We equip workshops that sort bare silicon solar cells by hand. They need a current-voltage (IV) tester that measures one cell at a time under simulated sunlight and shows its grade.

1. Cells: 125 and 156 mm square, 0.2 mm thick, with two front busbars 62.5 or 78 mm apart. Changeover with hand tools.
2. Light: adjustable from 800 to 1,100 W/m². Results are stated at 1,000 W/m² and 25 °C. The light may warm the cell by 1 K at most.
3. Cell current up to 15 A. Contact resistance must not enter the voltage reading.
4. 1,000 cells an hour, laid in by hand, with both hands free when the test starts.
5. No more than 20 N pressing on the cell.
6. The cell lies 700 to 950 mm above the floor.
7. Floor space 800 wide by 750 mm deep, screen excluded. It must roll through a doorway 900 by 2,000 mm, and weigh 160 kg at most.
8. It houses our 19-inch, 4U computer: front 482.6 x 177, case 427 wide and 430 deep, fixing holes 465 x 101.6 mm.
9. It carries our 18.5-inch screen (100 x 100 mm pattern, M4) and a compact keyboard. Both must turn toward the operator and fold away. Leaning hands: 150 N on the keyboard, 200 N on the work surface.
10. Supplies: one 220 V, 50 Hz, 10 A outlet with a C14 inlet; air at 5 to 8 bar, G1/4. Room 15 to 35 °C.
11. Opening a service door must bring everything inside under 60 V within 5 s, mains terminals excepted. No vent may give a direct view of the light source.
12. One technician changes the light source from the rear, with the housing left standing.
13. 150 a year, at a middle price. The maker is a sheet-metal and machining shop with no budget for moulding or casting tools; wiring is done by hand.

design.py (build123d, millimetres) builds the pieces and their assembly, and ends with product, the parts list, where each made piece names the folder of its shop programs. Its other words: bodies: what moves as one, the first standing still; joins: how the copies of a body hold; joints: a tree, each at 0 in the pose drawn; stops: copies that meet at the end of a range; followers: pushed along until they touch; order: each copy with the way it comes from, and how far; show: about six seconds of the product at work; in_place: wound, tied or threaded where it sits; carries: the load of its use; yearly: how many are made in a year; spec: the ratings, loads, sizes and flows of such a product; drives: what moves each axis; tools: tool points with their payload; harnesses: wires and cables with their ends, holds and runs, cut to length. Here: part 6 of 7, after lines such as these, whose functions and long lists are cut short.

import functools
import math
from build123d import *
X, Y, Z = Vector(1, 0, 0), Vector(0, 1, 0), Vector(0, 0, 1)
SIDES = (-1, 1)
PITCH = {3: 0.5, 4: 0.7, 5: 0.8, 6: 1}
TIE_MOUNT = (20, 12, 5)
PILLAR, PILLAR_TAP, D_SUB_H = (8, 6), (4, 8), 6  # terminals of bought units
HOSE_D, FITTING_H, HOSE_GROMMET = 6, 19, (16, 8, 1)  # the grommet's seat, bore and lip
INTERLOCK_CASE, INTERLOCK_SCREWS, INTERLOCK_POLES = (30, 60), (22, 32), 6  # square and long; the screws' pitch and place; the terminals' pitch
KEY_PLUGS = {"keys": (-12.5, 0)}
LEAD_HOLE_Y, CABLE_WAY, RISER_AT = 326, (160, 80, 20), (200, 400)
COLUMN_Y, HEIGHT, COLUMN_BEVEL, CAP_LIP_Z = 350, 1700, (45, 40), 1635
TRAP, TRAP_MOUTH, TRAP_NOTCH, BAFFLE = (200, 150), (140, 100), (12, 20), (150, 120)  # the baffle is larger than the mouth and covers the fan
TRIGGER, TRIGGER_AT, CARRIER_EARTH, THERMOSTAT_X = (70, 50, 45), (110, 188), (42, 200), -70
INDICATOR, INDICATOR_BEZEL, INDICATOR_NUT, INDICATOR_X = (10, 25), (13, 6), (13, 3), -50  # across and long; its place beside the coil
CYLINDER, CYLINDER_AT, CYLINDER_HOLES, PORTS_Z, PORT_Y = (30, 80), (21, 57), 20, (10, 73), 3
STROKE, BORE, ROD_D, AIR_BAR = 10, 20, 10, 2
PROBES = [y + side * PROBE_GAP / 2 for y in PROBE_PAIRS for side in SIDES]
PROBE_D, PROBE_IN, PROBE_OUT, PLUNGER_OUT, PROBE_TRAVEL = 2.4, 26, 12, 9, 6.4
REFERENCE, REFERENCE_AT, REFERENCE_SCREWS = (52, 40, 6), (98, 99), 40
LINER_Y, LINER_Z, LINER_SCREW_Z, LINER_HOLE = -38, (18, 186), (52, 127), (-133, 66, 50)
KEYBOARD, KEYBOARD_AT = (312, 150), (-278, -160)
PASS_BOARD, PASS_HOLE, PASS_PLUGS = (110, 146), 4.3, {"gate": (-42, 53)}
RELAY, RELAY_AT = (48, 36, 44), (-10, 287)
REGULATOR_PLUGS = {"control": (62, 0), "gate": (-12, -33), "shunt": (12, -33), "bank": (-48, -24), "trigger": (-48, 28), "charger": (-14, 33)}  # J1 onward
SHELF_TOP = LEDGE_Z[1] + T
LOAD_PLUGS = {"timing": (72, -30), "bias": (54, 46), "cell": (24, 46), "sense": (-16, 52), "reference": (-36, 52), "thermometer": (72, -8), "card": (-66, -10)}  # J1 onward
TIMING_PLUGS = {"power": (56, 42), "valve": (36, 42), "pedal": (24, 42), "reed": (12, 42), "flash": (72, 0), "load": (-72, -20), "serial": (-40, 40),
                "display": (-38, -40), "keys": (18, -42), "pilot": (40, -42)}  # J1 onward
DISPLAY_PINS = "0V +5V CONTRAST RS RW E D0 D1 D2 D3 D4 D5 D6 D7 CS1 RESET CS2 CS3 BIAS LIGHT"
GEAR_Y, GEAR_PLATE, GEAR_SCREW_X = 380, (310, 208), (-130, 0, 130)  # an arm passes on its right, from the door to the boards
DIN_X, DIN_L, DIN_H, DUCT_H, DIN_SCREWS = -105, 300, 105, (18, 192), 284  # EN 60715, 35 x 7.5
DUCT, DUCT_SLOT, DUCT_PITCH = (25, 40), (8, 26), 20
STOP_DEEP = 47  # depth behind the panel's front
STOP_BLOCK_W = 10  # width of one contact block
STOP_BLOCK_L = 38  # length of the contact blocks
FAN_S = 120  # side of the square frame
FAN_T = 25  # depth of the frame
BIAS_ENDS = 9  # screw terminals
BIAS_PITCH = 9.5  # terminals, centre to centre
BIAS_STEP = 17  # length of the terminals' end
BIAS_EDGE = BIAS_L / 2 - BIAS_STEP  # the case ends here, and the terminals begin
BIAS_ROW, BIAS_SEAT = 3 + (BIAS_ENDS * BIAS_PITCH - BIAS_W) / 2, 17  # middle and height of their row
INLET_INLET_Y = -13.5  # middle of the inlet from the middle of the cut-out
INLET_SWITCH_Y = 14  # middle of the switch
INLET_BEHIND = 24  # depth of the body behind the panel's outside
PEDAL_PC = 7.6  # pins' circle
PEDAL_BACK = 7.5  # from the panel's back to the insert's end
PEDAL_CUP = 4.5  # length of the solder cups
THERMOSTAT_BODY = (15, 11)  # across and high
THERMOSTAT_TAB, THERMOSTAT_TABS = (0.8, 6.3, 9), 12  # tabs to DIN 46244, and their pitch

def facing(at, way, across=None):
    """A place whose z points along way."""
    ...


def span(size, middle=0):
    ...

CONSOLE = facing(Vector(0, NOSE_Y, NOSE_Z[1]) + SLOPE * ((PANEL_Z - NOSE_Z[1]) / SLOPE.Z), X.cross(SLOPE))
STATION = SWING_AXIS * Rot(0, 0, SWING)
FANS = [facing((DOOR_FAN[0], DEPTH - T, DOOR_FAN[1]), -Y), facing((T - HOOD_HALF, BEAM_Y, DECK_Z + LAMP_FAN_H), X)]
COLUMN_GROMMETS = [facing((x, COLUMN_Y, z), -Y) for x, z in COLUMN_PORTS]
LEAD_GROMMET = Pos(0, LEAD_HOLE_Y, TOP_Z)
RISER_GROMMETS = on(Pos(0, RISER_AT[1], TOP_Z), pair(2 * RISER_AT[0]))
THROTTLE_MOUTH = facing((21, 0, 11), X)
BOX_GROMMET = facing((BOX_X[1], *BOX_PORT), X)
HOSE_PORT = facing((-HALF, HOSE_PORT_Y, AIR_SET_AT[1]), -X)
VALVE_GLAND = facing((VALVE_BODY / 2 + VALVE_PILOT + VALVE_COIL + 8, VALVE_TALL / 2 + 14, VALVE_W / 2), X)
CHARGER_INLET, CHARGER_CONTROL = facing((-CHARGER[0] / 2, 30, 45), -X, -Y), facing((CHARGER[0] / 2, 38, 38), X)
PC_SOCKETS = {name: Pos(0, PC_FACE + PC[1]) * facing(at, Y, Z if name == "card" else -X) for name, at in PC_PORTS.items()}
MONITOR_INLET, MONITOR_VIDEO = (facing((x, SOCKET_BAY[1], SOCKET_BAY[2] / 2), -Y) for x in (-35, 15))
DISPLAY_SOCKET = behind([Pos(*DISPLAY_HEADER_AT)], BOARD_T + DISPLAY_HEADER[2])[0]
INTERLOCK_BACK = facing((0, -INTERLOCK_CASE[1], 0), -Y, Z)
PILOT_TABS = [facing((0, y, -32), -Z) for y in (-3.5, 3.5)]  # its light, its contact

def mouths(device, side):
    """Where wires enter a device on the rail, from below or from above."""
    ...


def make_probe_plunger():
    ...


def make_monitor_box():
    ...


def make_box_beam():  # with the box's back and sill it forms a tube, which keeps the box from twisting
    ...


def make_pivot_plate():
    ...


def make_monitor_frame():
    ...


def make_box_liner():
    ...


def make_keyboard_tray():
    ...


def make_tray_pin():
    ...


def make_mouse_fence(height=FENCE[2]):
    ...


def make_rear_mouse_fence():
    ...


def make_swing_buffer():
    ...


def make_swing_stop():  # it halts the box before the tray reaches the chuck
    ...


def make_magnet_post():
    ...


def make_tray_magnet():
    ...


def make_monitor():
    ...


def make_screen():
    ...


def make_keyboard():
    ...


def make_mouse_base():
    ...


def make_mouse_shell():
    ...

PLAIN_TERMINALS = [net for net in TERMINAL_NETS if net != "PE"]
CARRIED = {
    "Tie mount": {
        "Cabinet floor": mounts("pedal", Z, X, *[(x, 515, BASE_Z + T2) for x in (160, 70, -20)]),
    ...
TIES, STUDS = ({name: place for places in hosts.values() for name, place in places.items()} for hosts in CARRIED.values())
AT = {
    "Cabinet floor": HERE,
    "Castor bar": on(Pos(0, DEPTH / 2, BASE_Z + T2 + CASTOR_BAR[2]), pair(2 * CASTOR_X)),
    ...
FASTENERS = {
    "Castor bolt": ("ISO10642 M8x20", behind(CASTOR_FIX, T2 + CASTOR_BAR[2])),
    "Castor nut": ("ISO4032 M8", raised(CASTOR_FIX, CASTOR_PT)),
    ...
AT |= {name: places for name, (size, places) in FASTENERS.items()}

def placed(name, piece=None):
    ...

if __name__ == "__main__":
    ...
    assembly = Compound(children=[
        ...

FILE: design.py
        *placed("Probe plunger", make_probe_plunger()),  # Probe plunger
        *placed("Monitor box", make_monitor_box()),  # Monitor box
        *placed("Box beam", make_box_beam()),  # Box beam
        *placed("Pivot plate", make_pivot_plate()),  # Pivot plate
        *placed("Monitor frame", make_monitor_frame()),  # Monitor frame
        *placed("Box liner", make_box_liner()),  # Box liner
        *placed("Keyboard tray", make_keyboard_tray()),  # Keyboard tray
        *placed("Monitor", make_monitor()),  # Monitor
        *placed("Screen", make_screen()),  # Screen
        *placed("Tray pin", make_tray_pin()),  # Tray pin
        *placed("Mouse fence", make_mouse_fence()),  # Mouse fence
        *placed("Rear mouse fence", make_rear_mouse_fence()),  # Rear mouse fence
        *placed("Swing buffer", make_swing_buffer()),  # Swing buffer
        *placed("Swing stop", make_swing_stop()),  # Swing stop
        *placed("Magnet post", make_magnet_post()),  # Magnet post
        *placed("Tray magnet", make_tray_magnet()),  # Tray magnet
        *placed("Keyboard", make_keyboard()),  # Keyboard
        *placed("Mouse base", make_mouse_base()),  # Mouse base
        *placed("Mouse shell", make_mouse_shell()),  # Mouse shell
        *placed("Castor bolt"),  # Castor bolt
        *placed("Castor nut"),  # Castor nut
        *placed("Inlet screw"),  # Inlet screw
        *placed("Inlet nut"),  # Inlet nut
        *placed("Earth stud"),  # Earth stud
        *placed("Earth nut"),  # Earth nut
        *placed("Stud nut"),  # Stud nut
        *placed("Door hinge screw"),  # Door hinge screw
        *placed("Door hinge nut"),  # Door hinge nut
        *placed("Fan screw"),  # Fan screw
        *placed("Fan nut"),  # Fan nut
        *placed("Fan guard screw"),  # Fan guard screw
        *placed("Fan guard nut"),  # Fan guard nut
        *placed("Trap nut"),  # Trap nut
        *placed("Trap screw"),  # Trap screw
        *placed("Interlock screw"),  # Interlock screw
        *placed("Interlock nut"),  # Interlock nut
        *placed("Tongue stud"),  # Tongue stud
        *placed("Tongue nut"),  # Tongue nut
        *placed("Shelf screw"),  # Shelf screw
        *placed("Shelf nut"),  # Shelf nut
        *placed("Rack screw"),  # Rack screw
        *placed("Rack nut"),  # Rack nut
        *placed("Panel screw"),  # Panel screw
        *placed("Panel nut"),  # Panel nut
        *placed("Display screw"),  # Display screw
        *placed("Chassis screw"),  # Chassis screw
        *placed("Chassis nut"),  # Chassis nut
        *placed("Cradle screw"),  # Cradle screw
        *placed("Unit screw"),  # Unit screw
        *placed("Sink screw"),  # Sink screw
        *placed("Guard screw"),  # Guard screw
        *placed("Cover screw"),  # Cover screw
        *placed("Cover nut"),  # Cover nut
        *placed("Busbar screw"),  # Busbar screw
        *placed("Transistor screw"),  # Transistor screw
        *placed("Pass board screw"),  # Pass board screw
        *placed("Pass lug screw"),  # Pass lug screw
        *placed("Pass lug nut"),  # Pass lug nut
        *placed("Fuse lug screw"),  # Fuse lug screw
        *placed("Busbar lug screw"),  # Busbar lug screw
        *placed("Charger lug screw"),  # Charger lug screw
        *placed("Ballast lug screw"),  # Ballast lug screw
        *placed("Dump lug screw"),  # Dump lug screw
        *placed("Shunt lug screw"),  # Shunt lug screw
        *placed("Chassis stud"),  # Chassis stud
        *placed("Chassis stud nut"),  # Chassis stud nut
        *placed("Regulator standoff"),  # Regulator standoff
        *placed("Regulator screw"),  # Regulator screw
        *placed("Board standoff"),  # Board standoff
        *placed("Board screw"),  # Board screw
        *placed("Bias screw"),  # Bias screw
        *placed("Gear plate screw"),  # Gear plate screw
        *placed("Gear plate nut"),  # Gear plate nut
        *placed("Duct screw"),  # Duct screw
        *placed("Valve nut"),  # Valve nut
        *placed("Air set screw"),  # Air set screw
        *placed("Air set nut"),  # Air set nut
        *placed("Device nut"),  # Device nut
        *placed("Worktop screw"),  # Worktop screw
        *placed("Worktop nut"),  # Worktop nut
        *placed("Bonding screw"),  # Bonding screw
        *placed("Bonding nut"),  # Bonding nut
        *placed("Column bolt"),  # Column bolt
        *placed("Cover hinge screw"),  # Cover hinge screw
        *placed("Cover hinge nut"),  # Cover hinge nut
        *placed("Hood screw"),  # Hood screw
        *placed("Hood nut"),  # Hood nut
        *placed("Flash screen screw"),  # Flash screen screw
        *placed("Flash screen nut"),  # Flash screen nut
        *placed("Carrier screw"),  # Carrier screw
        *placed("Carrier nut"),  # Carrier nut
        *placed("Carrier stop screw"),  # Carrier stop screw
        *placed("Filter screw"),  # Filter screw
        *placed("Trigger screw"),  # Trigger screw
        *placed("Coil cover screw"),  # Coil cover screw
        *placed("Lamp holder screw"),  # Lamp holder screw
        *placed("Lamp clip screw"),  # Lamp clip screw
        *placed("Collar set screw"),  # Collar set screw
        *placed("Collar lug screw"),  # Collar lug screw
        *placed("Trigger lug screw"),  # Trigger lug screw
        *placed("Carrier lug screw"),  # Carrier lug screw
        *placed("Reflector screw"),  # Reflector screw
        *placed("Thermostat stud"),  # Thermostat stud
        *placed("Thermostat nut"),  # Thermostat nut
        *placed("Mirror stud"),  # Mirror stud
        *placed("Mirror nut"),  # Mirror nut
        *placed("Thermometer screw"),  # Thermometer screw
        *placed("Thermometer bracket nut"),  # Thermometer bracket nut
        *placed("Chuck washer"),  # Chuck washer
        *placed("Chuck screw"),  # Chuck screw
        *placed("Cell stop"),  # Cell stop
        *placed("Chuck nut"),  # Chuck nut
        *placed("Chuck terminal"),  # Chuck terminal
        *placed("Reference screw"),  # Reference screw
        *placed("Base screw"),  # Base screw
        *placed("Post screw"),  # Post screw
        *placed("Cylinder screw"),  # Cylinder screw
        *placed("Rail screw"),  # Rail screw
        *placed("Wiper screw"),  # Wiper screw
        *placed("Slide screw"),  # Slide screw
        *placed("Crossbar screw"),  # Crossbar screw
        *placed("Clamp washer"),  # Clamp washer
        *placed("Clamp screw"),  # Clamp screw
        *placed("Stroke screw"),  # Stroke screw
        *placed("Stroke nut"),  # Stroke nut
        *placed("Bar screw"),  # Bar screw
        *placed("Lug screw"),  # Lug screw
        *placed("Lug nut"),  # Lug nut
        *placed("Box hinge screw"),  # Box hinge screw
        *placed("Box hinge nut"),  # Box hinge nut
        *placed("Monitor screw"),  # Monitor screw
        *placed("Frame screw"),  # Frame screw
        *placed("Frame nut"),  # Frame nut
        *placed("Fence stud"),  # Fence stud
        *placed("Fence nut"),  # Fence nut
        *placed("Magnet screw"),  # Magnet screw
        *placed("Magnet post screw"),  # Magnet post screw
    ])


def copies(*names):
    """All copies of the pieces named; a name with a number stands for itself."""
    return [copy for name in names for copy in ([f"{name}-{k + 1}" for k in range(len(AT[name]))] if name in AT else [name])]


def share(name, k, of=2):
    """The k-th of so many equal shares of a piece's copies."""
    every = copies(name)
    return every[k * len(every) // of:(k + 1) * len(every) // of]


def carried(name, *hosts):
    """The tie mounts, studs or stud nuts on these pieces."""
    owners = [host for host, places in CARRIED.get(name, CARRIED["Bond stud"]).items() for _ in places]
    return [copy for copy, owner in zip(copies(name), owners) if owner in hosts]


def fittings(host):
    return [copy for name in (*CARRIED, "Stud nut") for copy in carried(name, host)]


def place_of(copy):
    name, number = copy.rsplit("-", 1)
    return AT[name][int(number) - 1]


def point(place, at=(0, 0, 0)):
    return [round(v, 3) for v in (place * Pos(*at)).position]


def way(place, direction=Z):
    return [round(v, 6) for v in (place * Pos(direction)).position - place.position]


def made(material, finish, *names):
    return {name: {"folder": name.lower().replace(" ", "_"), "material": material, "finish": finish} for name in names}


def bought(title, material, finish, grams, threads=()):
    return {"bought": title, "material": material, "finish": finish, "grams": grams} | ({"threads": list(threads)} if threads else {})


def threads(places, d, depth, pitch=None, male=False):
    return [{"male": male, "d": d, "pitch": pitch or PITCH[d], "from": point(place), "to": point(place, (0, 0, -depth))} for place in places]


def joined(how, names, hosts):
    """Joins the copies to the hosts, in equal shares."""
    guests, hosts = copies(*names), copies(*hosts)
    return [[guest, hosts[k * len(hosts) // len(guests)], how] for k, guest in enumerate(guests)]


def joint(name, kind, on_body, place, axis=Z, at=(0, 0, 0), **more):
    return {"name": name, "type": kind, "on": on_body, "moves": name, "at": point(place, at), "axis": way(place, axis), **more}


def put(names, direction=None, travel=60):
    return {"put": copies(*names)} | ({"from": list(direction), "travel": travel} if direction is not None else {})


def fit(*names, sense=1, travel=None):
    """Steps that bring each copy in along its own axis."""
    steps = {}
    for copy in copies(*names):
        name = copy.rsplit("-", 1)[0]
        reach = travel or int((FASTENERS[name][0] + "x8").split("x")[1]) + 2
        steps.setdefault((name, tuple(way(place_of(copy), Z * sense)), reach), []).append(copy)
    return [put(group, direction, reach) for (name, direction, reach), group in steps.items()]


def fit_units(names, travel, sense=1):
    """The same for bought units of several pieces, one unit a step."""
    return [put([f"{name}-{k + 1}" for name in names], way(place, Z * sense), travel) for k, place in enumerate(AT[names[0]])]


def studs(host):
    return fit(*carried("Bond stud", host), *carried("Stud nut", host), travel=14)


def stick(*hosts, travel=10):
    return fit(*carried("Tie mount", *hosts), travel=travel)


def fan_nuts(k, nuts):
    """They go in sideways between the fan's flanges."""
    return [put(two, way(FANS[k], X * side), 30) for two, side in zip((nuts[:2], nuts[2:]), SIDES)]


def fit_fan(k, *bench):
    """The fan gets its guard or baffle at the bench."""
    inward = Vector(*way(FANS[k]))
    steps = [put(share("Fan frame", k) + share("Fan rotor", k)), *bench]
    return [*group(f"fan {k + 1}", steps, inward, 60, *[Y * 400] * k), *fan_nuts(k, share("Fan nut", k)), put(share("Dust filter base", k), -inward, 20), *fit(*share("Fan screw", k))]


def fit_lock_and_tongue(k):
    return [*fit(*share("Tongue stud", k), sense=-1), put(share("Interlock tongue", k), -Y, 20), *fit(*share("Tongue nut", k)),
            put(share("Lock barrel", k), Y, 30), put(share("Lock nut", k), -Y, 30), put(share("Lock plug", k), -Y, 30)]


def fit_bracket(k):
    return group(f"switch bracket {k + 1}", [put(share("Switch bracket", k)), *fit(*share("Interlock nut", k))], X, 60)


def fit_interlock(k):
    return [lead(share("Interlock", k), X * 30, Y * 100), *fit(*share("Interlock screw", k))]


def fit_hinges(k, direction):
    return [put(unit, direction) for unit in zip(*(share(part, k, 3) for part in ("Hinge fixed leaf", "Hinge pin", "Hinge moving leaf")))]


def lead(names, *moves):
    """A step whose way is several straight moves, from the place outward."""
    return {"put": copies(*names), "path": [list(move) for move in moves]}


def group(name, steps, direction, travel, *onward):
    return [{"group": name, "steps": steps}, lead(["@" + name], Vector(*direction) * travel, *onward)]


PLUGS = {"Regulator board": REGULATOR_PLUGS, "Pass board": PASS_PLUGS, "Load board": LOAD_PLUGS, "Timing board": TIMING_PLUGS, "Key board": KEY_PLUGS}
TERMINALS = dict(zip([*PLAIN_TERMINALS, "PE"], copies("Terminal bar", "Earth terminal bar")))
CONTACTORS = dict(zip(("K1", "K2"), copies("Contactor")))  # their poles: L, N, mirror contact, coil
(LOWER, UPPER), (LEFT, RIGHT) = SIDES, (0, 1)
FERRULE, TIE_SLACK = 5, 1
EARTH_LOOP, EARTH_LOOP_PITCH = ((10, 0), (12, 20), (26, 20), (28, 0)), 32  # along the duct and across it
DUCT_Y, DUCT_Z, DUCT_ENDS = GEAR_Y + DUCT[1] / 2, {side: SHELF_TOP + z for side, z in zip(SIDES, DUCT_H)}, span(DIN_L, DIN_X)
COLOURS = {"L": "brown", "N": "blue", "PE": "green-yellow", "+24V": "red", "0V": "black", "ARMED": "orange"}
PULSE, PULSE_AMPS = "AWG14 {} silicone", 9  # rms with the transistors fully on: 90 A for 30 ms, every 3 s
BANK_WIRE, EARTH_WIRE = "AWG18 {} silicone", "1.5 mm2 green-yellow flex"


def end(copy, by, place, **more):
    """A plug, lug or hose end that leaves the place along its z."""
    return {"on": copy, "by": by, "at": point(place), "out": way(place), "row": way(place, X), **more}


def socket(copy, by, place, **more):
    return end(copy, by, place_of(copy) * place, **more)


def lug(copy, out, **more):
    """A ring lug under a screw's head or a nut."""
    place, size = place_of(copy), FASTENERS[copy.rsplit("-", 1)[0]][0].split()[1].split("x")[0]
    return end(copy, f"ring {size}", facing(place.position, out, Vector(*way(place))), **more)


def plug(board, name, **more):
    return {"board": f"{board}-1", "ref": f"J{list(PLUGS[board]).index(name) + 1}", **more}


def coupling(at, out, mates, by="Mega-Fit 2x3"):
    return {"by": by, "at": list(at), "out": list(out), "row": list(X), "mates": mates}


def ties(bundle, *names, **more):
    return {name: {"tie": f"Tie mount-{list(TIES).index(name) + 1}", "at": point(TIES[name], (0, 0, TIE_MOUNT[2] + bundle / 2)), "along": way(TIES[name], Y), **more} for name in names}


def tie_row(row):
    return [name for name in TIES if name.rsplit(" ", 1)[0] == row]


def tied(*names):
    """A stretch of a run from tie to tie."""
    run = [names[0]]
    for last, name in zip(names, names[1:]):
        run += [round((TIES[name].position - TIES[last].position).length) + TIE_SLACK, name]
    return run


def branch(at, along, **more):
    return {"at": list(at), "along": list(along), **more}


def covered(cover, *runs):
    return [{"via": run, "cover": cover} for run in runs]


def pin_to_pin(start, finish, gauge, nets, colours, amps=0.02):
    return [[net, f"{start}.{k}", f"{finish}.{k}", f"{gauge} {colour}", amps] for k, (net, colour) in enumerate(zip(nets.split(), colours.split()), 1)]


def cable(kind, d, start, finish, nets, colours, amps=0.1):
    cores = [[net, str(k), str(k), colour, amps] for k, (net, colour) in enumerate(zip(nets.split(), colours.split()), 1)]
    return {"kind": kind, "d": d, "from": start, "to": finish, "cores": cores}


def cord(start, finish, amps):
    return cable("3x1.0 black mains cord", 6.3, start, finish, "L N PE", "brown blue green-yellow", amps)


def harness(name, after, *parts, **more):
    whole = {"ends": {}, "holds": {}, "runs": [], "wires": [], "cables": []}
    for part in (more, *parts):
        for key, entries in part.items():
            whole[key] = whole[key] | entries if isinstance(entries, dict) else whole[key] + entries
    return {"name": name, "after": after} | {key: entries for key, entries in whole.items() if entries}


def later(copy, part):
    """The ends and holds of this part are made after the step that puts the copy."""
    return part | {key: {name: entry | {"after": copy} for name, entry in part[key].items()} for key in ("ends", "holds") if key in part}


def link(name, after, start, finish, run, wires=(), cables=(), cover=None, holds=()):
    """A harness with two ends, a and b."""
    runs = covered(cover, ["a", *run, "b"]) if cover else [["a", *run, "b"]]
    return harness(name, after, ends={"a": start, "b": finish}, holds=dict(holds), runs=runs, wires=list(wires), cables=list(cables))


def hose(name, start, finish, *run):
    holds = ties(HOSE_D, *[step for step in run if isinstance(step, str)])
    return link(name, "Clamp screw-1", start, finish, run, cables=[{"kind": "black PU air hose", "d": HOSE_D, "from": "a", "to": "b"}], holds=holds)


def strap(name, net, wire, amps, start, finish, *run, holds=()):
    return link(name, "Shunt lug screw-1", start, finish, run, [[net, "a.1", "b.1", wire, amps]], holds=holds)


def bond(name, after, start, finish, *run):
    return link(name, after, start, finish, run, [["PE", "a.1", "b.1", EARTH_WIRE]])


def stud(name, out):
    return lug(f"Stud nut-{list(STUDS).index(name) + 1}", out)


def pole(name, side, lane):
    """The ferrule in a pole of a device on the rail, and the way to it from a lane in the duct through the nearest slot."""
    device, number = name.rsplit(" ", 1)
    copy = (TERMINALS | CONTACTORS).get(device, f"{device}-1")
    kind = "Terminal" if device in TERMINALS else copy.rsplit("-", 1)[0]
    ferrule = socket(copy, "ferrule", mouths(kind, side)[int(number) - 1])
    x, y, z = ferrule["at"]
    slot = DIN_X + ((x - DIN_X) // DUCT_PITCH + 0.5) * DUCT_PITCH
    return ferrule, [[slot, min(y, DUCT_Y + 11), DUCT_Z[side] + side * reach] for reach in (3.5 * (lane % 3), -DUCT[0] / 2 - 2)] + [[x, y, z + side * FERRULE]]


def earth_loops(mouth, slot):
    """A cord's earth core has a loop in the duct for each 100 mm of its way, so that it lets go last."""
    x, y, z = mouth
    return [[x - math.copysign(along + k * EARTH_LOOP_PITCH, x - DIN_X), y - math.copysign(across, y - DUCT_Y), z]
            for k in range(math.ceil(math.dist(mouth, slot) / 100)) for along, across in EARTH_LOOP]


def ducted(side, *wires, hold=None, at=None):
    """Single wires (net, from, to, mm2, amps) in the lower or upper duct, from pole to pole, or from a hold at its end to a pole."""
    part = {"ends": {}, "runs": [], "wires": []}
    for lane, (net, start, finish, area, amps) in enumerate(wires):
        part["ends"][finish], onward = pole(finish, side, lane)
        back = [at]
        if not hold:
            part["ends"][start], back = pole(start, side, lane)
        loop = earth_loops(at, onward[0]) if (net, hold) == ("PE", "strip") else []
        path = back[::-1] + loop + onward
        length = round(sum(map(math.dist, path, path[1:]))) - 2 * (1 + len(loop))
        inside = {"in": f"Wire duct-{SIDES.index(side) + 1}"} if math.dist(back[0], onward[0]) > 0.4 * length else {}
        part["runs"].append({"via": [hold or start, length, *path[1:-1], finish], "dressed": True, **inside})
        part["wires"].append([net, start if hold else f"{start}.1", f"{finish}.1", f"{area} mm2 {COLOURS.get(net.split('>')[-1], 'yellow')}", amps])
    return part


def duct_mouth(side, k, y, z):
    return DUCT_ENDS[k] + SIDES[k] * 4, DUCT_Y + y, DUCT_Z[side] + z


def fed(side, mouth, *wires):
    """A bundle enters the duct's left or right end, and parts there."""
    at = duct_mouth(side, *mouth)
    return ducted(side, *wires, hold="duct", at=at) | {"holds": {"duct": branch(at, X)}}


def stripped(side, mouth, poles, amps):
    """A cord's jacket ends there, and its cores go on."""
    at = duct_mouth(side, *mouth)
    part = ducted(side, *[(net, f"strip.{k}", finish, 1, amps) for k, (net, finish) in enumerate(zip(COLOURS, poles), 1)], hold="strip", at=at)
    return part | {"ends": part["ends"] | {"strip": branch(at, X * -SIDES[mouth[0]], by="strip")}}


def fan(number, **more):
    return socket(f"Fan frame-{number}", "lead", facing((FAN_S / 2, 0, FAN_T / 2), X), **more)


def bias_screw(k):
    return socket("Bias terminals-1", "fork M4", facing((BIAS_EDGE + BIAS_STEP / 2, BIAS_ROW + (k - (BIAS_ENDS + 1) / 2) * BIAS_PITCH, BIAS_SEAT), X, Z))


def inlet_tab(x, y, **more):
    return socket("Inlet body-1", "spade 4.8", facing((x, y, -INLET_BEHIND), -Z), **more)


def contacts(copy, side):
    return socket(copy, "ferrule", facing((0, side * STOP_BLOCK_L / 2, 8 - STOP_DEEP), Y * side), pitch=STOP_BLOCK_W)


AIR_ENDS = [socket(copy, "fitting", Pos(0, 0, FITTING_H)) for copy in copies("Air fitting")]
THROTTLE_ENDS = [socket(copy, "fitting", THROTTLE_MOUTH, after=copy) for copy in copies("Throttle")]
LEFT_RISER, RIGHT_RISER = RISER_GROMMETS
HUNG = copies("Box hinge screw")[-1]
CHASSIS_PLUG, LAMP_PLUG, FAN_PLUG, HEAT_PLUG = (298, 430, 150), (RISER_AT[0], 372, 1400), (-270, 365, 1570), (-55, 368, 1395)
CONTROL_PLUG, CONTROL_NETS, CONTROL_COLOURS = (285, 410, 200), "+24V 0V FIRE LEVEL CHARGE READY", "brown white green yellow grey pink"
LAMP_WIRES = [("LAMP+", 1, PULSE.format("red"), PULSE_AMPS), ("LAMP-", 3, PULSE.format("black"), PULSE_AMPS), ("TRIGGER", 4, "AWG16 white silicone", 0.1),
              ("BANK-", 5, "AWG16 blue silicone", 0.1), ("PE", 6, PULSE.format("green-yellow"), 0)]

flash_wiring = [
    # What hangs on the plus bar without a fuse is thick enough to bear the bank's whole discharge
    # The bank is charged through the dump resistor and the relay's common contact: if either is open, it stays empty
    strap("Charge feed", "CHARGE+", PULSE.format("red"), 2, lug("Dump lug screw-2", Y), lug("Fuse lug screw-1", -X), 110, [-14, 335, 160], [-20, 368, 150]),
    strap("Charge plus", "CHARGE+", BANK_WIRE.format("red"), 2, lug("Charger lug screw-2", X), lug("Fuse lug screw-2", -X), 125, [-30, 382, 200], [-20, 394, 165]),
    strap("Charge minus", "BANK-", BANK_WIRE.format("black"), 2, lug("Charger lug screw-1", -Y), lug("Busbar lug screw-1", -Z, after="Busbar lug screw-1"), 180, [-191, 305, 198], [-192, 280, 140], [-177, 260, 119]),
    strap("Dump feed", "BANK+", PULSE.format("red"), 2, lug("Dump lug screw-5", Y), lug("Busbar lug screw-7", Z),
          185, [168, 352, 132], [75, 352, 119], [40, 356, 119], "dump", 180, [34, 285, 128], [28, 268, 185], [8, 255, 208], holds=ties(4, "dump")),
    strap("Dump link", "DUMP", PULSE.format("red"), 2, lug("Dump lug screw-3", X), lug("Dump lug screw-4", -X), 109, [60, 300, 165]),
    strap("Dump return", "BANK-", BANK_WIRE.format("black"), 1, lug("Dump lug screw-1", -X), lug("Busbar lug screw-3", -Z, after="Busbar lug screw-3"), 125, [-62, 282, 148], [-40, 260, 118]),
    strap("Bank plus", "BANK+", PULSE.format("red"), PULSE_AMPS, lug("Busbar lug screw-8", X), lug("Pass lug screw-3", -X), 75, [96, 232, 174]),
    strap("Ballast feed", "BANK+", PULSE.format("red"), PULSE_AMPS, lug("Pass lug screw-3", Y), lug("Ballast lug screw-1", X), 58, [150, 245, 160]),
    strap("Source link", "SOURCE", PULSE.format("black"), PULSE_AMPS, lug("Pass lug screw-2", -X), lug("Shunt lug screw-4", X), 210, [82, 170, 164], [82, 230, 156], [82, 310, 144]),
    strap("Bank minus", "BANK-", PULSE.format("black"), PULSE_AMPS, lug("Shunt lug screw-1", X), lug("Busbar lug screw-4", X), 54, [80, 264, 138]),
    link("Gate lead", "Shunt lug screw-1", plug("Pass board", "gate"), plug("Regulator board", "gate", keyed="red housing"),
         [215, [110, 225, 200], [105, 300, 182], [108, 355, 160]], pin_to_pin("a", "b", "AWG22 600 V", "GATE SOURCE", "white black"), cover="twisted"),
    link("Charger control", "Shunt lug screw-1", socket("Charger-1", "JST XH 4", CHARGER_CONTROL), plug("Regulator board", "charger"),
         [168, [45, 405, 160], [95, 415, 162]], pin_to_pin("a", "b", "AWG22 600 V", "ENABLE PROGRAM DONE BANK-", "white yellow green black")),
    harness("Shunt lead", "Shunt lug screw-1",
            ends={"plus": lug("Shunt lug screw-3", -X), "minus": lug("Shunt lug screw-2", -X), "board": plug("Regulator board", "shunt", keyed="white housing")},
            holds={"split": branch((24, 335, 140), Y)},
            runs=[["plus", 33, "split"], ["minus", 48, "split"], *covered("twisted", ["split", 160, [55, 352, 160], [120, 375, 168], "board"])],
            wires=[["SHUNT+", "plus.1", "board.1", "AWG22 600 V red", 0.01], ["SHUNT-", "minus.1", "board.2", "AWG22 600 V black", 0.01]]),
    harness("Bank lead", "Shunt lug screw-1",
            ends={"bar": lug("Busbar lug screw-6", Z), "fuse": lug("Fuse lug screw-4", X), "plus": lug("Fuse lug screw-3", X),
                  "minus": lug("Busbar lug screw-2", -Z, after="Busbar lug screw-2"), "board": plug("Regulator board", "bank", keyed="coding pin on pole 1")},
            holds=ties(6, "charger") | {"split": branch((15, 350, 195), X + Y)},
            runs=[["bar", 130, [-92, 265, 210], [-85, 315, 203], "charger"], ["minus", 170, [-92, 260, 119], [-92, 285, 160], [-85, 315, 201], "charger"], *covered("sleeve", ["charger", 71, "split"]),
                  ["split", 140, [40, 400, 190], [52, 428, 165], "fuse"], ["split", 110, [60, 368, 190], "board"], ["plus", 115, [54, 408, 165], [66, 388, 182], "board"]],
            wires=[["BANK+", "bar.1", "fuse.1", PULSE.format("red"), 0.01], ["BANK+", "plus.1", "board.1", BANK_WIRE.format("red"), 0.01], ["BANK-", "minus.1", "board.3", BANK_WIRE.format("black"), 0.01]]),
    harness("Flash control", "Shunt lug screw-1",
            ends={"board": plug("Regulator board", "control"), "relay": socket("Dump relay-1", "lead", facing((8, RELAY[1] / 2, 8), Y)), "plug": coupling(CONTROL_PLUG, -Z, "Signals.regulator", "Micro-Fit 2x5")},
            holds=ties(4.5, "coil") | ties(6, "control"),
            runs=[["relay", 28, "coil", 315, [20, 360, 135], [120, 350, 138], [200, 358, 128], [215, 398, 122], "control"], ["board", 90, [198, 401, 148], "control"],
                  *covered("sleeve", ["control", 110, [278, 403, 126], "plug"])],
            wires=[*pin_to_pin("board", "plug", "0.25 mm2", CONTROL_NETS, CONTROL_COLOURS, 0.2),
                   ["HOLD", "relay.1", "plug.7", "AWG22 600 V yellow", 0.13], ["0V", "relay.2", "plug.8", "AWG22 600 V black", 0.13],
                   ["S33", "relay.3", "plug.9", "AWG22 600 V white", 0.05], ["DUMPED", "relay.4", "plug.10", "AWG22 600 V white", 0.05]]),
    harness("Flash output", "Shunt lug screw-1",
            ends={"ballast": lug("Ballast lug screw-2", X), "transistor": lug("Pass lug screw-1", X), "board": plug("Regulator board", "trigger", keyed="coding pin on pole 3"),
                  "earth": lug("Chassis stud nut-2", Y), "plug": coupling(CHASSIS_PLUG, -Y, "Lamp cable.a")},
            holds=ties(4, "chassis 1") | ties(7, "chassis 2") | ties(5, "trigger"),
            runs=[["transistor", 130, [232, 135, 160], [246, 178, 128], *tied(*tie_row("chassis")), 120, [262, 370, 121], [290, 390, 135], "plug"], ["ballast", 100, [235, 280, 136], "chassis 2"],
                  ["board", 220, [95, 420, 182], [175, 380, 155], "trigger", 105, [268, 382, 121], [292, 393, 138], "plug"], ["earth", 92, "plug"]],
            wires=[[net, start, f"plug.{pin}", *wire] for (net, pin, *wire), start in zip(LAMP_WIRES, ("ballast.1", "transistor.1", "board.1", "board.3", "earth.1"))]),
    link("Lamp cable", "Mirror nut-1", coupling(CHASSIS_PLUG, Y, "Flash output.plug"), coupling(LAMP_PLUG, -Z, "Lamp house.plug"),
         [140, [308, 490, 180], *tied(*tie_row("riser")), 428, [265, 455, 710], point(RIGHT_RISER, (0, 0, -25)), point(RIGHT_RISER, (0, 0, 15)), *tied(*tie_row("column")), 76],
         [[net, f"a.{pin}", f"b.{pin}", *wire] for net, pin, *wire in LAMP_WIRES], cover="orange braid", holds=ties(10, *tie_row("riser"), *tie_row("column"))),
    harness("Lamp house", "Carrier lug screw-1",
            ends={**{f"coil {k}": lug(f"Trigger lug screw-{k}", Y) for k in (1, 2, 3)}, "cathode": lug("Collar lug screw-2", Y), "earth": lug("Carrier lug screw-1", Y),
                  "plug": coupling(LAMP_PLUG, Z, "Lamp cable.b")},
            holds=ties(4, *tie_row("cathode"), "carrier") | {"split": branch((160, 372, 1495), X)},
            runs=[["cathode", 215, [-186, 190, 1555], [-178, 255, 1490], *tied(*tie_row("cathode")), 74, [18, 284, 1476], "carrier", 170, [45, 368, 1490], "split"],
                  *[[f"coil {k}", length, "split"] for k, length in enumerate((110, 95, 80), 1)], ["earth", 155, [70, 368, 1482], "split"], *covered("orange braid", ["split", 100, "plug"])],
            wires=[[net, f"plug.{pin}", finish, *wire] for (net, pin, *wire), finish in zip(LAMP_WIRES, ("coil 3.1", "cathode.1", "coil 1.1", "coil 2.1", "earth.1"))]),
    # Behind the ballast these wires too bear the bank's whole discharge
    harness("Indicator lead", "Carrier lug screw-1",
            ends={"neon": socket("Charge indicator-1", "lead", facing((0, 0, -INDICATOR[1]), -Z)), "plus": lug("Trigger lug screw-3", -Y), "minus": lug("Trigger lug screw-2", -Y)},
            runs=[["neon", 150, [66, 258, 1522], [115, 248, 1524], "plus"], ["neon", 115, [68, 262, 1516], [98, 254, 1518], "minus"]],
            wires=[["LAMP+", "plus.1", "neon.1", BANK_WIRE.format("red"), 0.001], ["BANK-", "minus.1", "neon.2", BANK_WIRE.format("black"), 0.001]]),
    link("Anode lead", "Carrier lug screw-1", socket("Trigger transformer-1", "lead", facing((TRIGGER[0] / 2, 0, 32), X)), lug("Collar lug screw-1", Y),
         [220, [180, 270, 1512], [186, 190, 1558]], cables=[cable("1x2.5 white silicone high-voltage cable, 20 kV", 6, "a", "b", "ANODE", "white", PULSE_AMPS)]),
]

mains_wiring = [
    harness("Lower duct", "End clamp-1", ducted(
        LOWER, ("L", "Mains filter 1", "L 1", 1.5, 5.5), ("N", "Mains filter 3", "N 1", 1.5, 5.5),
        ("L", "L 2", "Control supply 3", 1, 0.4), ("N", "N 2", "Control supply 2", 1, 0.4), ("PE", "PE 2", "Control supply 1", 1, 0),
        ("L", "L 3", "K1 1", 1, 3.8), ("N", "N 3", "K1 2", 1, 3.8), ("L", "K2 1", "L2 1", 1, 3.8), ("N", "K2 2", "N2 1", 1, 3.8),
        ("0V", "COM 1", "K1 4", 0.5, 0.1), ("0V", "COM 2", "K2 4", 0.5, 0.1), ("0V", "0V 2", "Safety relay 4", 0.5, 0.1), ("+24V", "+24V 2", "Safety relay 3", 0.5, 0.1),
        ("+24V", "+24V 1", "Safety relay 2", 0.5, 0.3), ("ARMED", "Safety relay 1", "ARMED 1", 0.5, 0.3),
        ("S34", "Safety relay 8", "K2 3", 0.5, 0.05))),
    harness("Upper duct", "End clamp-1", ducted(
        UPPER, ("L", "Breaker 1", "Mains filter 1", 1.5, 5.5), ("N", "Breaker 2", "Mains filter 3", 1.5, 5.5), ("PE", "PE 1", "Mains filter 2", 1.5, 0),
        ("L", "K1 1", "K2 1", 1, 3.8), ("N", "K1 2", "K2 2", 1, 3.8),
        ("+24V", "Control supply 1", "+24V 1", 0.75, 1.7), ("0V", "Control supply 3", "0V 1", 0.75, 1.4), ("0V", "Control supply 4", "COM 1", 0.75, 0.35),
        ("+24V", "+24V 2", "Safety relay 5", 0.5, 0.1), ("+24V", "+24V 4", "Safety relay 6", 0.5, 0.13), ("SECOND", "Safety relay 8", "K2 4", 0.5, 0.1))),
    # All seven of the inlet's tabs carry fully insulated receptacles
    *[link(f"Inlet link {net}", "Earth nut-1", inlet_tab(7 * side, INLET_INLET_Y - 2), inlet_tab(4 * side, INLET_SWITCH_Y - 3.5), [46], [[net, "a.1", "b.1", f"1.5 mm2 {COLOURS[net]}", 5.5]])
      for net, side in zip("LN", SIDES)],
    harness("Mains feed", "Interlock screw-1",
            fed(LOWER, (LEFT, 8, 0), ("L", "inlet.1", "Breaker 1", 1.5, 5.5), ("N", "inlet.2", "Breaker 2", 1.5, 5.5), ("PE", "sill.1", "PE 1", 1.5, 0)),
            stripped(LOWER, (LEFT, -5, 0), ("L2 3", "N2 3", "PE 3"), 2.8),
            ends={"inlet": inlet_tab(0, INLET_SWITCH_Y + 3.5, pitch=8), "sill": stud("sill", -X), "charger": socket("Charger inlet-1", "C13", Location())},
            holds=ties(10, *tie_row("mains")) | ties(6, "entry"),
            runs=[["inlet", 118, [-185, 494, 132], [-235, 503, 120], "entry", 168, [-303, 503, 135], [-311, 498, 200], *tied(*tie_row("mains"))], ["sill", 160, [-290, 530, 155], "mains 1"], ["charger", 175, [-313, 430, 165], [-311, 485, 205], "mains 1"],
                  ["mains 3", 175, [-308, 470, 525], [-290, 420, 540], "duct"], ["mains 3", 190, [-314, 465, 520], [-300, 410, 540], "strip"]],
            cables=[cord("charger", "strip", 2.8)]),
    harness("Computer cord", "Rack screw-1", stripped(LOWER, (RIGHT, 10, -4), ("L 4", "N 4", "PE 4"), 1.2),
            ends={"computer": socket("Computer inlet-1", "C13", Location())}, holds=ties(6, "flange 4"),
            runs=[["computer", 195, [172, 522, 385], [155, 490, 460], "flange 4", 155, [135, 462, 545], [90, 420, 540], "strip"]], cables=[cord("computer", "strip", 1.2)]),
    harness("Bias feed", "End clamp-1", fed(UPPER, (RIGHT, 9, -6), ("L", "L.1", "L2 2", 1, 1), ("N", "N.1", "N2 2", 1, 1), ("PE", "PE.1", "PE 2", 1, 0)),
            ends={"L": bias_screw(9), "N": bias_screw(8), "PE": bias_screw(7)}, holds={"split": branch((25, 292, 538), X)},
            runs=[*covered("sleeve", ["duct", 310, [75, 415, 680], [82, 412, 580], [85, 380, 555], [70, 315, 545], "split"]), *[["split", 38, net] for net in ("L", "N", "PE")]]),
    harness("Timing feed", "End clamp-1",
            fed(LOWER, (RIGHT, 0, 2), ("FEED>+24V", "board.1", "+24V 3", 0.5, 0.8), ("0V", "board.2", "0V 3", 0.5, 1), ("ARMED", "board.3", "ARMED 3", 0.5, 0.15)),
            ends={"board": plug("Timing board", "power")}, holds=ties(4, "shelf 2"),
            runs=[["board", 190, [190, 200, 570], [120, 250, 535], "shelf 2", 150, [90, 360, 548], [85, 385, 549], "duct"]]),
    harness("Cabinet fan", "Computer-1", fed(LOWER, (RIGHT, 12, 5), ("+24V", "fan.1", "+24V 4", 0.25, 0.15), ("0V", "fan.2", "0V 4", 0.25, 0.15)),
            ends={"fan": fan(1)}, holds=ties(4.5, "door", "door post", *tie_row("gear")),
            runs=covered("sleeve", ["fan", 135, "door", 236, [275, 525, 440], "door post", 185, [302, 525, 572], [290, 460, 555], [262, 436, 542], *tied(*tie_row("gear")), 75, "duct"])),
    harness("Lamp cooling", "Computer-1",
            fed(UPPER, (RIGHT, 6, 6), ("+24V", "fan.1", "+24V 3", 0.25, 0.15), ("0V", "fan.2", "0V 3", 0.25, 0.15), ("COOL", "heat.2", "K1 4", 0.5, 0.15), ("ARMED", "heat.1", "ARMED 1", 0.5, 0.15)),
            ends={"fan": coupling(FAN_PLUG, -Z, "Lamp fan.b", "JST SM 2"), "heat": coupling(HEAT_PLUG, -Z, "Thermostat lead.b", "Micro-Fit 2x1")}, holds=ties(5, *tie_row("fan")) | ties(4, "heat 1", *tie_row("upper fan"), *tie_row("across")),
            runs=covered("sleeve", ["fan", 65, *tied(*tie_row("upper fan")), 145, *tied(*tie_row("across")), 130, *tied(*tie_row("fan")), 322, [10, 470, 805], [65, 425, 745], "duct"], ["heat", 92, "heat 1", 115, "fan 1"])),
    link("Thermostat lead", "Carrier lug screw-1", socket("Thermostat tabs-1", "spade 6.3", Pos(0, 0, THERMOSTAT_BODY[1] + 1), pitch=THERMOSTAT_TABS), coupling(HEAT_PLUG, Z, "Lamp cooling.heat", "Micro-Fit 2x1"),
         [135, [-88, 265, 1530], [-102, 292, 1484], "thermostat", 135, [-98, 364, 1468], [-62, 370, 1430]], pin_to_pin("a", "b", "0.5 mm2 silicone", "ARMED COOL", "orange yellow", 0.15), cover="sleeve", holds=ties(4, "thermostat")),
    link("Lamp fan", "Valve nut-1", fan(2, after="Fan frame-2"), coupling(FAN_PLUG, Z, "Lamp cooling.fan", "JST SM 2"),
         [108, point(FANS[1], (TRAP[0] / 2, 0, FAN_T / 2)), "hood", 295, [-200, 315, 1650], point(COLUMN_GROMMETS[3]), [-215, 385, 1655], [-265, 372, 1620]],
         pin_to_pin("a", "b", "0.25 mm2", "+24V 0V", "red black", 0.15), cover="sleeve", holds=ties(3.5, "hood")),
    bond("Inlet earth", "Earth nut-1", inlet_tab(0, INLET_INLET_Y + 2), lug("Earth nut-1", -X), 105, [-185, 498, 125], [-157, 515, 125]),
    bond("Chassis earth", "Chassis screw-1", stud("left wall", -Z), lug("Chassis stud nut-1", -X), 90, [-310, 338, 130]),
    bond("Worktop earth", "Bonding screw-2", stud("right wall", Y), stud("worktop right", X), 165, [295, 480, 750]),
    bond("Column earth", "Column bolt-1", stud("column foot", -Z), stud("worktop left", -Y), 190, [-180, 385, 835], point(LEFT_RISER, (0, 4, 0)), [-200, 435, 780]),
    bond("Hood earth", "Thermometer screw-1", stud("column right", Z), stud("deck", Y), 190, [90, 378, 1395], point(COLUMN_GROMMETS[2], (5, 0, 0)), [75, 322, 1425]),
    bond("Cover earth", "Cover hinge screw-1", stud("cover post", -Z), stud("cover", Z), 190, [280, 505, 1220]),
    bond("Door earth", "Door hinge screw-1", stud("door post", -Z), stud("door", Z), 190, [280, 505, 640]),
]

control_wiring = [
    harness("Safety loop", "Interlock screw-3",
            fed(UPPER, (LEFT, 10, 0), *[(net, start, f"Safety relay {k}", 0.5, 0.05) for k, (net, start) in enumerate((("S11", "stop in.1"), ("S12", "cover.2"), ("S21", "stop in.2"), ("S22", "cover.4")), 1)],
                ("RESET1", "reset.1", "K1 3", 0.5, 0.05), ("RESET2", "reset.2", "K2 3", 0.5, 0.05)),
            ends={"stop in": contacts("Stop contacts-1", 1), "stop out": contacts("Stop contacts-1", -1), "key in": contacts("Key contacts-1", 1), "key out": contacts("Key contacts-1", -1),
                  "reset": socket("Pilot lamp-1", "spade 2.8", PILOT_TABS[1], pitch=8),
                  **{name: socket(f"Interlock-{k}", "ferrule", INTERLOCK_BACK, pitch=INTERLOCK_POLES) for k, name in enumerate(("door", "cover"), 1)}},
            holds=ties(5, *tie_row("loop"), *tie_row("console"), "interlock 1") | {"split": branch((-290, 400, 710), Y)},
            runs=covered("grey sleeve", ["duct", 35, "split", 103, *tied(*tie_row("loop")), 190, [-300, -50, 665], [-245, -76, 612], *tied(*tie_row("console"))],
                  ["console 1", 220, [-160, -50, 630], [-150, -25, 715], [-130, -28, 732], "stop in"], ["console 2", 105, [-105, -55, 615], "stop out"],
                  ["console 3", 195, [95, -50, 625], [98, -28, 695], [118, -32, 710], "key in"], ["console 3", 95, [115, -55, 604], "key out"],
                  ["console 3", 215, [95, -45, 625], [100, 5, 670], [125, 0, 702], "reset"],
                  ["split", 70, "door"], ["split", 275, [-275, 425, 745], point(LEFT_RISER, (-8, -3, -25)), point(LEFT_RISER, (0, -4, 15)), "interlock 1", 205, [-225, 380, 985], [-275, 425, 1000], "cover"]),
            wires=[[f"{net}{k}", f"{start}.{k * pitch}", f"{finish}.{1 + (k - 1) * reach}", "0.5 mm2 yellow", 0.05] for k in (1, 2)
                   for net, start, pitch, finish, reach in (("STOP", "stop out", 1, "key in", 1), ("KEY", "key out", 1, "door", 2), ("DOOR", "door", 2, "cover", 2))]),
    harness("Signals", "Interlock screw-1",
            fed(LOWER, (RIGHT, -8, 4), ("HOLD", "regulator.7", "Safety relay 6", 0.5, 0.13), ("0V", "regulator.8", "COM 3", 0.5, 0.13),
                ("S33", "regulator.9", "Safety relay 5", 0.5, 0.05), ("DUMPED", "regulator.10", "K1 3", 0.5, 0.05)),
            ends={**{name: plug("Timing board", name, keyed="marked sleeve") for name in ("flash", "pedal")}, "regulator": coupling(CONTROL_PLUG, Z, "Flash control.plug", "Micro-Fit 2x5"),
                  "socket": socket("Pedal pins-1", "solder", facing((0, 0, -PEDAL_BACK - PEDAL_CUP), -Z), pitch=PEDAL_PC)},
            holds=ties(8, "shelf 3", "shelf 4", "flange 5", "lower flange 1") | ties(3, *tie_row("pedal")),
            runs=[["flash", 230, [215, 160, 590], [175, 240, 545], *tied("shelf 3", "shelf 4")],
                  *covered("ties", ["shelf 4", 150, [180, 445, 548], [218, 474, 548], *tied("flange 5", "lower flange 1"), 145, [255, 445, 258], "regulator"]),
                  ["pedal", 140, [172, 195, 562], "shelf 3"], ["duct", 145, [100, 385, 540], [150, 368, 533], "shelf 4"],
                  ["lower flange 1", 260, [235, 505, 160], [205, 515, 112], *tied(*tie_row("pedal")), 95, [-75, 512, 120], "socket"]],
            wires=pin_to_pin("pedal", "socket", "AWG24", "+24V PEDAL", "red white"),
            cables=[cable("6x0.25 grey cable", 5.6, "flash", "regulator", CONTROL_NETS, CONTROL_COLOURS, 0.2)]),
    link("Valve lead", "Valve nut-1", plug("Timing board", "valve", keyed="marked sleeve"), socket("Valve coil-1", "lead", VALVE_GLAND),
         [360, [170, 185, 660], [110, 260, 775], "valve lead", 330, [70, 400, 780], [30, 428, 805], [10, 395, 890], "valve 1", 230, [-5, 362, 1070], [-45, 362, 1098]],
         cables=[cable("2x0.25 black cable", 3.8, "a", "b", "VALVE+ VALVE-", "brown blue", 0.15)], holds=ties(4, "valve lead", "valve 1")),
    link("Sweep lead", "Board screw-1", plug("Timing board", "load"), plug("Load board", "timing"), [95, [45, 105, 565]], pin_to_pin("a", "b", "AWG24", "+24V 0V SWEEP", "red black white", 0.2)),
    harness("Bias leads", "Bias screw-1", ends={"minus": bias_screw(4), "plus": bias_screw(2), "board": plug("Load board", "bias")},
            runs=[["minus", 150, [18, 235, 555], [5, 195, 590], "board"], ["plus", 115, [10, 220, 552], [0, 192, 582], "board"]],
            wires=[["FORCE+", "minus.1", "board.1", "AWG14 black silicone", 6], ["BIAS+", "plus.1", "board.2", "AWG14 red silicone", 6]]),
    harness("Display ribbon", "Interlock screw-1", ends={"display": socket("Display-1", "IDC 20", DISPLAY_SOCKET, exit=way(CONSOLE, -Y)), "board": plug("Timing board", "display", exit=list(-Y))},
            runs=[{"via": ["display", 300, [38, -63, 625], [38, 10, 545], [38, 50, 545], [112, 50, 545], "board"], "dressed": True}],
            cables=[cable("ribbon 20-way", 1, "display", "board", DISPLAY_PINS, "red" + " grey" * 19)]),
    link("Key lead", "Interlock screw-1", plug("Key board", "keys"), plug("Timing board", "keys"), [300, [10, -10, 640], [150, 70, 590]], pin_to_pin("a", "b", "AWG26", "KEY1 KEY2 KEY3 KEY4 0V", "white yellow green blue black"), cover="sleeve"),
    link("Pilot lead", "Interlock screw-1", socket("Pilot lamp-1", "spade 2.8", PILOT_TABS[0], pitch=8), plug("Timing board", "pilot", keyed="marked sleeve"), [255, [145, 20, 680], [185, 80, 590]],
         pin_to_pin("a", "b", "AWG24", "+24V PILOT", "red white"), cover="twisted"),
    link("Serial cable", "Rack screw-1", plug("Timing board", "serial"), socket("Computer-1", "D-sub 9", PC_SOCKETS["serial"] * Pos(0, 0, D_SUB_H)),
         [270, [150, 172, 625], [258, 180, 575], *tied(*tie_row("shelf side")), 134, [262, 428, 531], *tied(*tie_row("shelf rear")), 80, [15, 466, 537], "flange 2", 195, [0, 522, 410]],
         cables=[{"kind": "grey serial data cable", "d": 5, "from": "a", "to": "b"}], holds=ties(5, *tie_row("shelf side"), *tie_row("shelf rear"), "flange 2")),
    link("Card cable", "Rack screw-1", plug("Load board", "card"), socket("Computer-1", "D-sub 15", PC_SOCKETS["card"] * Pos(0, 0, D_SUB_H)),
         [315, [-170, 135, 625], [-260, 200, 565], "shelf 1", 245, [-275, 400, 565], [-258, 462, 558], "flange 1", 230, [-225, 495, 440], [-155, 526, 410]], cables=[{"kind": "grey screened data cable", "d": 6.5, "from": "a", "to": "b"}], holds=ties(6.5, "shelf 1", "flange 1")),
    link("Thermometer lead", "Thermometer screw-1", socket("Thermometer-1", "lead", Pos(0, 0, 43)), plug("Load board", "thermometer", keyed="marked sleeve"),
         [275, [18, 330, 1408], [48, 325, 1408], point(COLUMN_GROMMETS[2], (-3, 0, 0)), [65, 378, 1370], *tied(*tie_row("sensor")), 310, [70, 420, 850], [65, 425, 800], [58, 395, 780], "worktop 2", 375, [50, 265, 765], [30, 180, 700], [15, 130, 610]],
         cables=[cable("2x0.25 black cable", 3.8, "a", "b", "LOOP+ LOOP-", "brown blue", 0.02)], holds=ties(4, *tie_row("sensor"), "worktop 2")),
    harness("Probe leads", "Clamp screw-1",
            ends={**{f"lug {n}": lug(f"Lug screw-{n}", Y) for n in range(1, 5)}, "chuck": lug("Chuck terminal-1", Y), "back": socket("Sense receptacle-1", "solder", Pos(0, 0, PROBE_IN), after="Sense receptacle-1"),
                  "light": socket("Reference cell-1", "lead", facing((0, REFERENCE[1] / 2, REFERENCE[2] / 2), Y)), "switch": socket("Reed switch-1", "lead", facing((0, CYLINDER[0] / 2, 22), Y)),
                  **{name: plug("Load board", name, keyed="marked sleeve") for name in ("cell", "sense", "reference")}, "reed": plug("Timing board", "reed", keyed="marked sleeve")},
            holds=ties(8, "worktop 1") | {"join": branch((-10, 262, 730), Z), "split": branch((-35, 190, 630), Z)},
            runs=[*[[f"lug {n}", length, [side * 46, 285, z], [side * 15, LEAD_HOLE_Y + 2, z - 40], point(LEAD_GROMMET, (side * 3, 0, 0)), "worktop 1"]
                    for n, side, z, length in ((1, -1, 874, 250), (2, -1, 866, 240), (3, 1, 874, 250), (4, 1, 866, 240))],
                  ["light", 210, [92, 290, 812], [35, 322, 815], point(LEAD_GROMMET, (6, -3, 0)), "worktop 1"], ["switch", 150, [33, 275, 849], [30, 308, 838], point(LEAD_GROMMET, (0, -5, 0)), "worktop 1"],
                  ["chuck", 160, [-32, 185, 772], [-18, 240, 762], "join"], ["back", 185, [36, 135, 750], [0, 235, 758], "join"], *covered("ties", ["worktop 1", 85, [-4, 264, 776], "join", 140, "split"]),
                  *[["split", length, name] for name, length in (("cell", 85), ("sense", 105), ("reference", 120))], ["split", 260, [10, 205, 605], [140, 205, 580], "reed"]],
            wires=[*[wire for k in (1, 2) for wire in (["FORCE-", f"lug {2 * k - 1}.1", f"cell.{k}", "AWG16 red silicone", 3], ["SENSE-", f"lug {2 * k}.1", f"sense.{k}", "AWG22 white silicone"])],
                   ["FORCE+", "chuck.1", "cell.3", "AWG14 black silicone", 6], ["SENSE+", "back.1", "sense.3", "AWG22 black silicone", 0.01]],
            cables=[cable("2x0.09 black screened cable", 2.5, "light", "reference", "REF+ REF-", "red black"), cable("2x0.14 black cable", 2.5, "switch", "reed", "+24V REED", "brown blue")]),
    # It is plugged, earthed and tied in the open box at the bench, with the keyboard's lead threaded through the loose liner. Its tail goes into the column once the box hangs.
    harness("Station", "Monitor screw-1", later(HUNG, stripped(UPPER, (RIGHT, 14, 1), ("L 4", "N 4", "PE 4"), 0.1)),
            later(HUNG, {"ends": {"usb": socket("Computer-1", "USB-A", PC_SOCKETS["usb"]), "video": socket("Computer-1", "HDMI", PC_SOCKETS["video"]), "column earth": stud("station", -Z)},
                         "holds": ties(11, "station") | ties(8, "flange 3")}),
            ends={"keys": socket("Keyboard-1", "lead", facing((70, KEYBOARD[1] / 2, 14), Y)), "screen": socket("Monitor-1", "HDMI", MONITOR_VIDEO), "monitor": socket("Monitor-1", "C13", MONITOR_INLET),
                  "box earth": stud("box", Vector(*way(STATION, X)))},
            holds=ties(11, "box"),
            runs=[["keys", 185, point(STATION, (-175, -58, 38)), point(STATION, (LINER_HOLE[0], LINER_Y, LINER_HOLE[1])), "box"],
                  ["screen", 230, point(STATION, (-185, -20, 125)), "box"], ["monitor", 275, point(STATION, (-235, -20, 115)), "box"],
                  *covered("braid", ["box", 375, point(STATION * BOX_GROMMET), point(COLUMN_GROMMETS[0]), [-285, 430, 900], [-235, 475, 850], "station"]),
                  ["station", 460, [-40, 455, 812], [40, 470, 740], "flange 3"], ["station", 340, [-30, 450, 815], [70, 455, 765], [90, 430, 725], "strip"],
                  ["flange 3", 205, [85, 520, 420], "usb"], ["flange 3", 205, [55, 520, 420], "video"],
                  ["box earth", 115, point(STATION, (-125, -14, 125)), "box"], ["station", 150, [-102, 420, 818], [-105, 360, 830], "column earth"]],
            wires=[["PE", "column earth.1", "box earth.1", EARTH_WIRE]],
            cables=[{"kind": "black USB cable", "d": 3.5, "from": "keys", "to": "usb", "amps": 0.1}, {"kind": "black HDMI cable", "d": 4.5, "from": "screen", "to": "video"}, cord("monitor", "strip", 0.1)]),
]

hoses = [
    hose("Air supply", AIR_ENDS[3], AIR_ENDS[2], 490, [-354, 290, 650], point(HOSE_PORT), [-250, 290, 690], [-198, 388, 765], point(LEFT_RISER, (7, 0, 0)), "air 1", 76),
    hose("Lift up", AIR_ENDS[0], THROTTLE_ENDS[0], 250, [-32, 385, 945], [-38, 395, 882], [-40, COLUMN_Y, 860], "post 1", 70),
    hose("Lift down", AIR_ENDS[1], THROTTLE_ENDS[1], 265, [-25, 385, 962], [-34, 392, 894], [-40, COLUMN_Y, 870], "post 2", 70),
]

GREY, BLACK, ANODISED = "#b9bcba paint", "#17171a paint", "black anodised"
BRIGHT_SCREWS = ("Panel screw", "Bonding screw", "Chuck screw", "Reference screw", "Base screw", "Bar screw", "Lug screw", "Magnet screw")
CASTOR_UNIT = "swivel castor with brake, 75 x 32 PU, plate 95 x 67, 125 kg"
HINGE_UNIT = "torque hinge 40 x 40, left, 1.2 N m, for M4"
STOP_UNIT = "low-profile emergency stop button 22 mm, 40 mm head 28 high, twist release, 2 NC"
LOCK_UNIT = "cam lock 19 x 16, cam 35, 2 keys, keyed alike"
FAN_UNIT = "axial fan with brushless motor 120 x 120 x 25, 24 V 3.6 W, 135 m3/h"
DUST_FILTER = "snap-on dust filter 120 x 120, holes 105, washable mat"
CAPACITOR_UNIT = "electrolytic capacitor 4700 uF 450 V, 76 x 143, sleeved, M12 stud"
MOSFET_UNIT = "linear-mode power MOSFET IXTN60N50L2, SOT-227 with insulated base, 500 V 53 A"
BIAS_UNIT = "switching power supply with a 9-pole barrier strip, 5 V 40 A 200 W, case 215 x 115 x 30"
INLET_UNIT = "IEC appliance inlet with switch and fuse, C14, 10 A, screwed"
VALVE_UNIT = "pneumatic solenoid valve 5/2, G1/8, 24 V DC"
PEDAL_UNIT = "GX aviation connector, 16 mm panel socket, 2 pins, 125 V, 7 A"
PC_UNIT = "industrial computer, 19 inch 4U, 220 V 250 W, with 14-bit multifunction card: 4 analogue inputs, 1 analogue output, trigger input"
GUIDE = "profile rail and carriage miniature wide 15, long, 190 long, rail tapped M4 from below, 8.9 kN"
AIR_CYLINDER = "square air cylinder 20 x 12, double-acting, cushioned, magnetic piston, M5 ports"
PROBE = "spring test probe 2 x 42, travel 6.4, 1 N, 5 A, gold plated"
BACK_PROBE = "spring test probe 2 x 42, domed head, travel 6.4, preload 0.3 N, gold plated"
XENON = "xenon flash lamp 10 x 200 arc, 900 J, 300 W"
THERMOSTAT_UNIT = "bimetal disc thermostat, 80 C, opens when hot, 10 A"
LCD = "graphic LCD module 192 x 64, 130 x 65, 5 V 0.5 W"
KEY_UNIT = "panel key switch 22 mm, red bezel, 2 positions, maintained, 2 NO"
TACT = "tact switch 6 x 6 with round cap, 12 V 50 mA"
PILOT_UNIT = "illuminated push button 16 mm, smoked lens, momentary, 1 NO, LED 24 V 0.5 W"
INDICATOR_UNIT = "neon panel indicator M10 with series resistor and leads, 400 V DC 0.3 W"
PYROMETER = "infrared thermometer M18, 0 to 50 C, 24 V 0.5 W"
REFERENCE_UNIT = "silicon reference cell 20 x 20, cased, with shunt"
MONITOR_UNIT = "LCD monitor 18.5 inch with speaker, 220 V 20 W"
MOUSE_UNIT = "cordless mouse"
BLEEDER_UNIT = "discharge resistor 33 kilohm 10 W, ceramic case, M6 lugs 32 apart"
TERMINAL_UNIT = "distribution terminal 8 x 1.5 mm2, 17 A, rail clip"
EARTH_TERMINAL_UNIT = "earth distribution terminal 8 x 1.5 mm2, metal rail clip"
CHARGER_UNIT = "capacitor charging module 220 V 600 W, 400 V DC 500 J/s"
CHARGER_BLEEDER_UNIT = "discharge resistor 33 kilohm 10 W, ceramic case, M4 lugs 105 apart"
BALLAST_UNIT = "aluminium-housed resistor 0.5 ohm 200 W"
DUMP_UNIT = "aluminium-housed braking resistor 22 ohm 200 W, pulses of 2 kJ"
FRONT_PROBES = range(1, 2 * len(PROBES) + 1)
BAR_PROBES = FRONT_PROBES[:len(PROBES)], FRONT_PROBES[len(PROBES):]
BAR_NAMES = ("left bar", "right bar")
HOLDERS = ("Left holder-1", "Right holder-1")
BOX_FRONT = way(STATION, -Y)
PULL = round(math.pi / 4 * (BORE ** 2 - ROD_D ** 2) * AIR_BAR / 10)

pieces = {
    **made("steel DC01", GREY, "Cabinet floor", "Cabinet front", "Right side", "Left side", "Rear sill", "Rear header", "Rear door", "Ledge", "Rack rail", "Bay sill", "Door keeper", "Switch bracket"),
    **made("steel DC01", "#c4c5c6 paint", "Control plate"),
    **made("steel DC01", BLACK, "Worktop", "Right cheek", "Left cheek", "Stiffener", "Column", "Column cap", "Column cover", "Hood shell", "Right hood side", "Left hood side", "Hood deck", "Carrier guide"),
    **made("steel DC01", BLACK, "Monitor box", "Box beam", "Monitor frame", "Box liner", "Keyboard tray", "Mouse fence", "Rear mouse fence", "Thermometer bracket"),
    **made("mild steel S235", GREY, "Castor bar"),
    **made("mild steel S235", BLACK, "Worktop pad", "Column foot", "Pivot plate", "Swing stop"),
    **made("galvanised steel DX51D", "zinc steel", "Computer shelf", "Control shelf", "Gear plate", "Flash chassis", "Capacitor cradle", "Bank guard", "Guard cover"),
    **made("aluminium 6061-T6", ANODISED, "Lamp carrier", "Filter frame", "Lift base", "Lift post", "Slide block", "Crossbar", "Left holder", "Right holder"),
    **made("aluminium 6061-T6", "aluminium", "Stop block", "Magnet post"),
    **made("aluminium 6063-T6", "aluminium", "Heat sink"),
    **made("aluminium 5052-H32", ANODISED, "Rating plate"),
    **made("aluminium 5052-H32", BLACK, "Light baffle", "Light trap"),
    **made("aluminium 1050-H14", "polished aluminium", "Reflector", "Tunnel mirror"),
    **made("brass C360", "gold", "Chuck"),
    **made("brass C360", "nickel", "Lamp collar"),
    **made("copper", "copper", "Busbar"),
    **made("stainless steel 303", "stainless steel", "Rod button", "Tray pin", "Cover pin"),
    **made("acetal (POM)", "black plastic", "Chuck insulator"),
    **made("phenolic laminate", "brown plastic", "Chuck bush", "Sense sleeve"),
    **made("ABS V0", "black plastic", "Coil cover"),
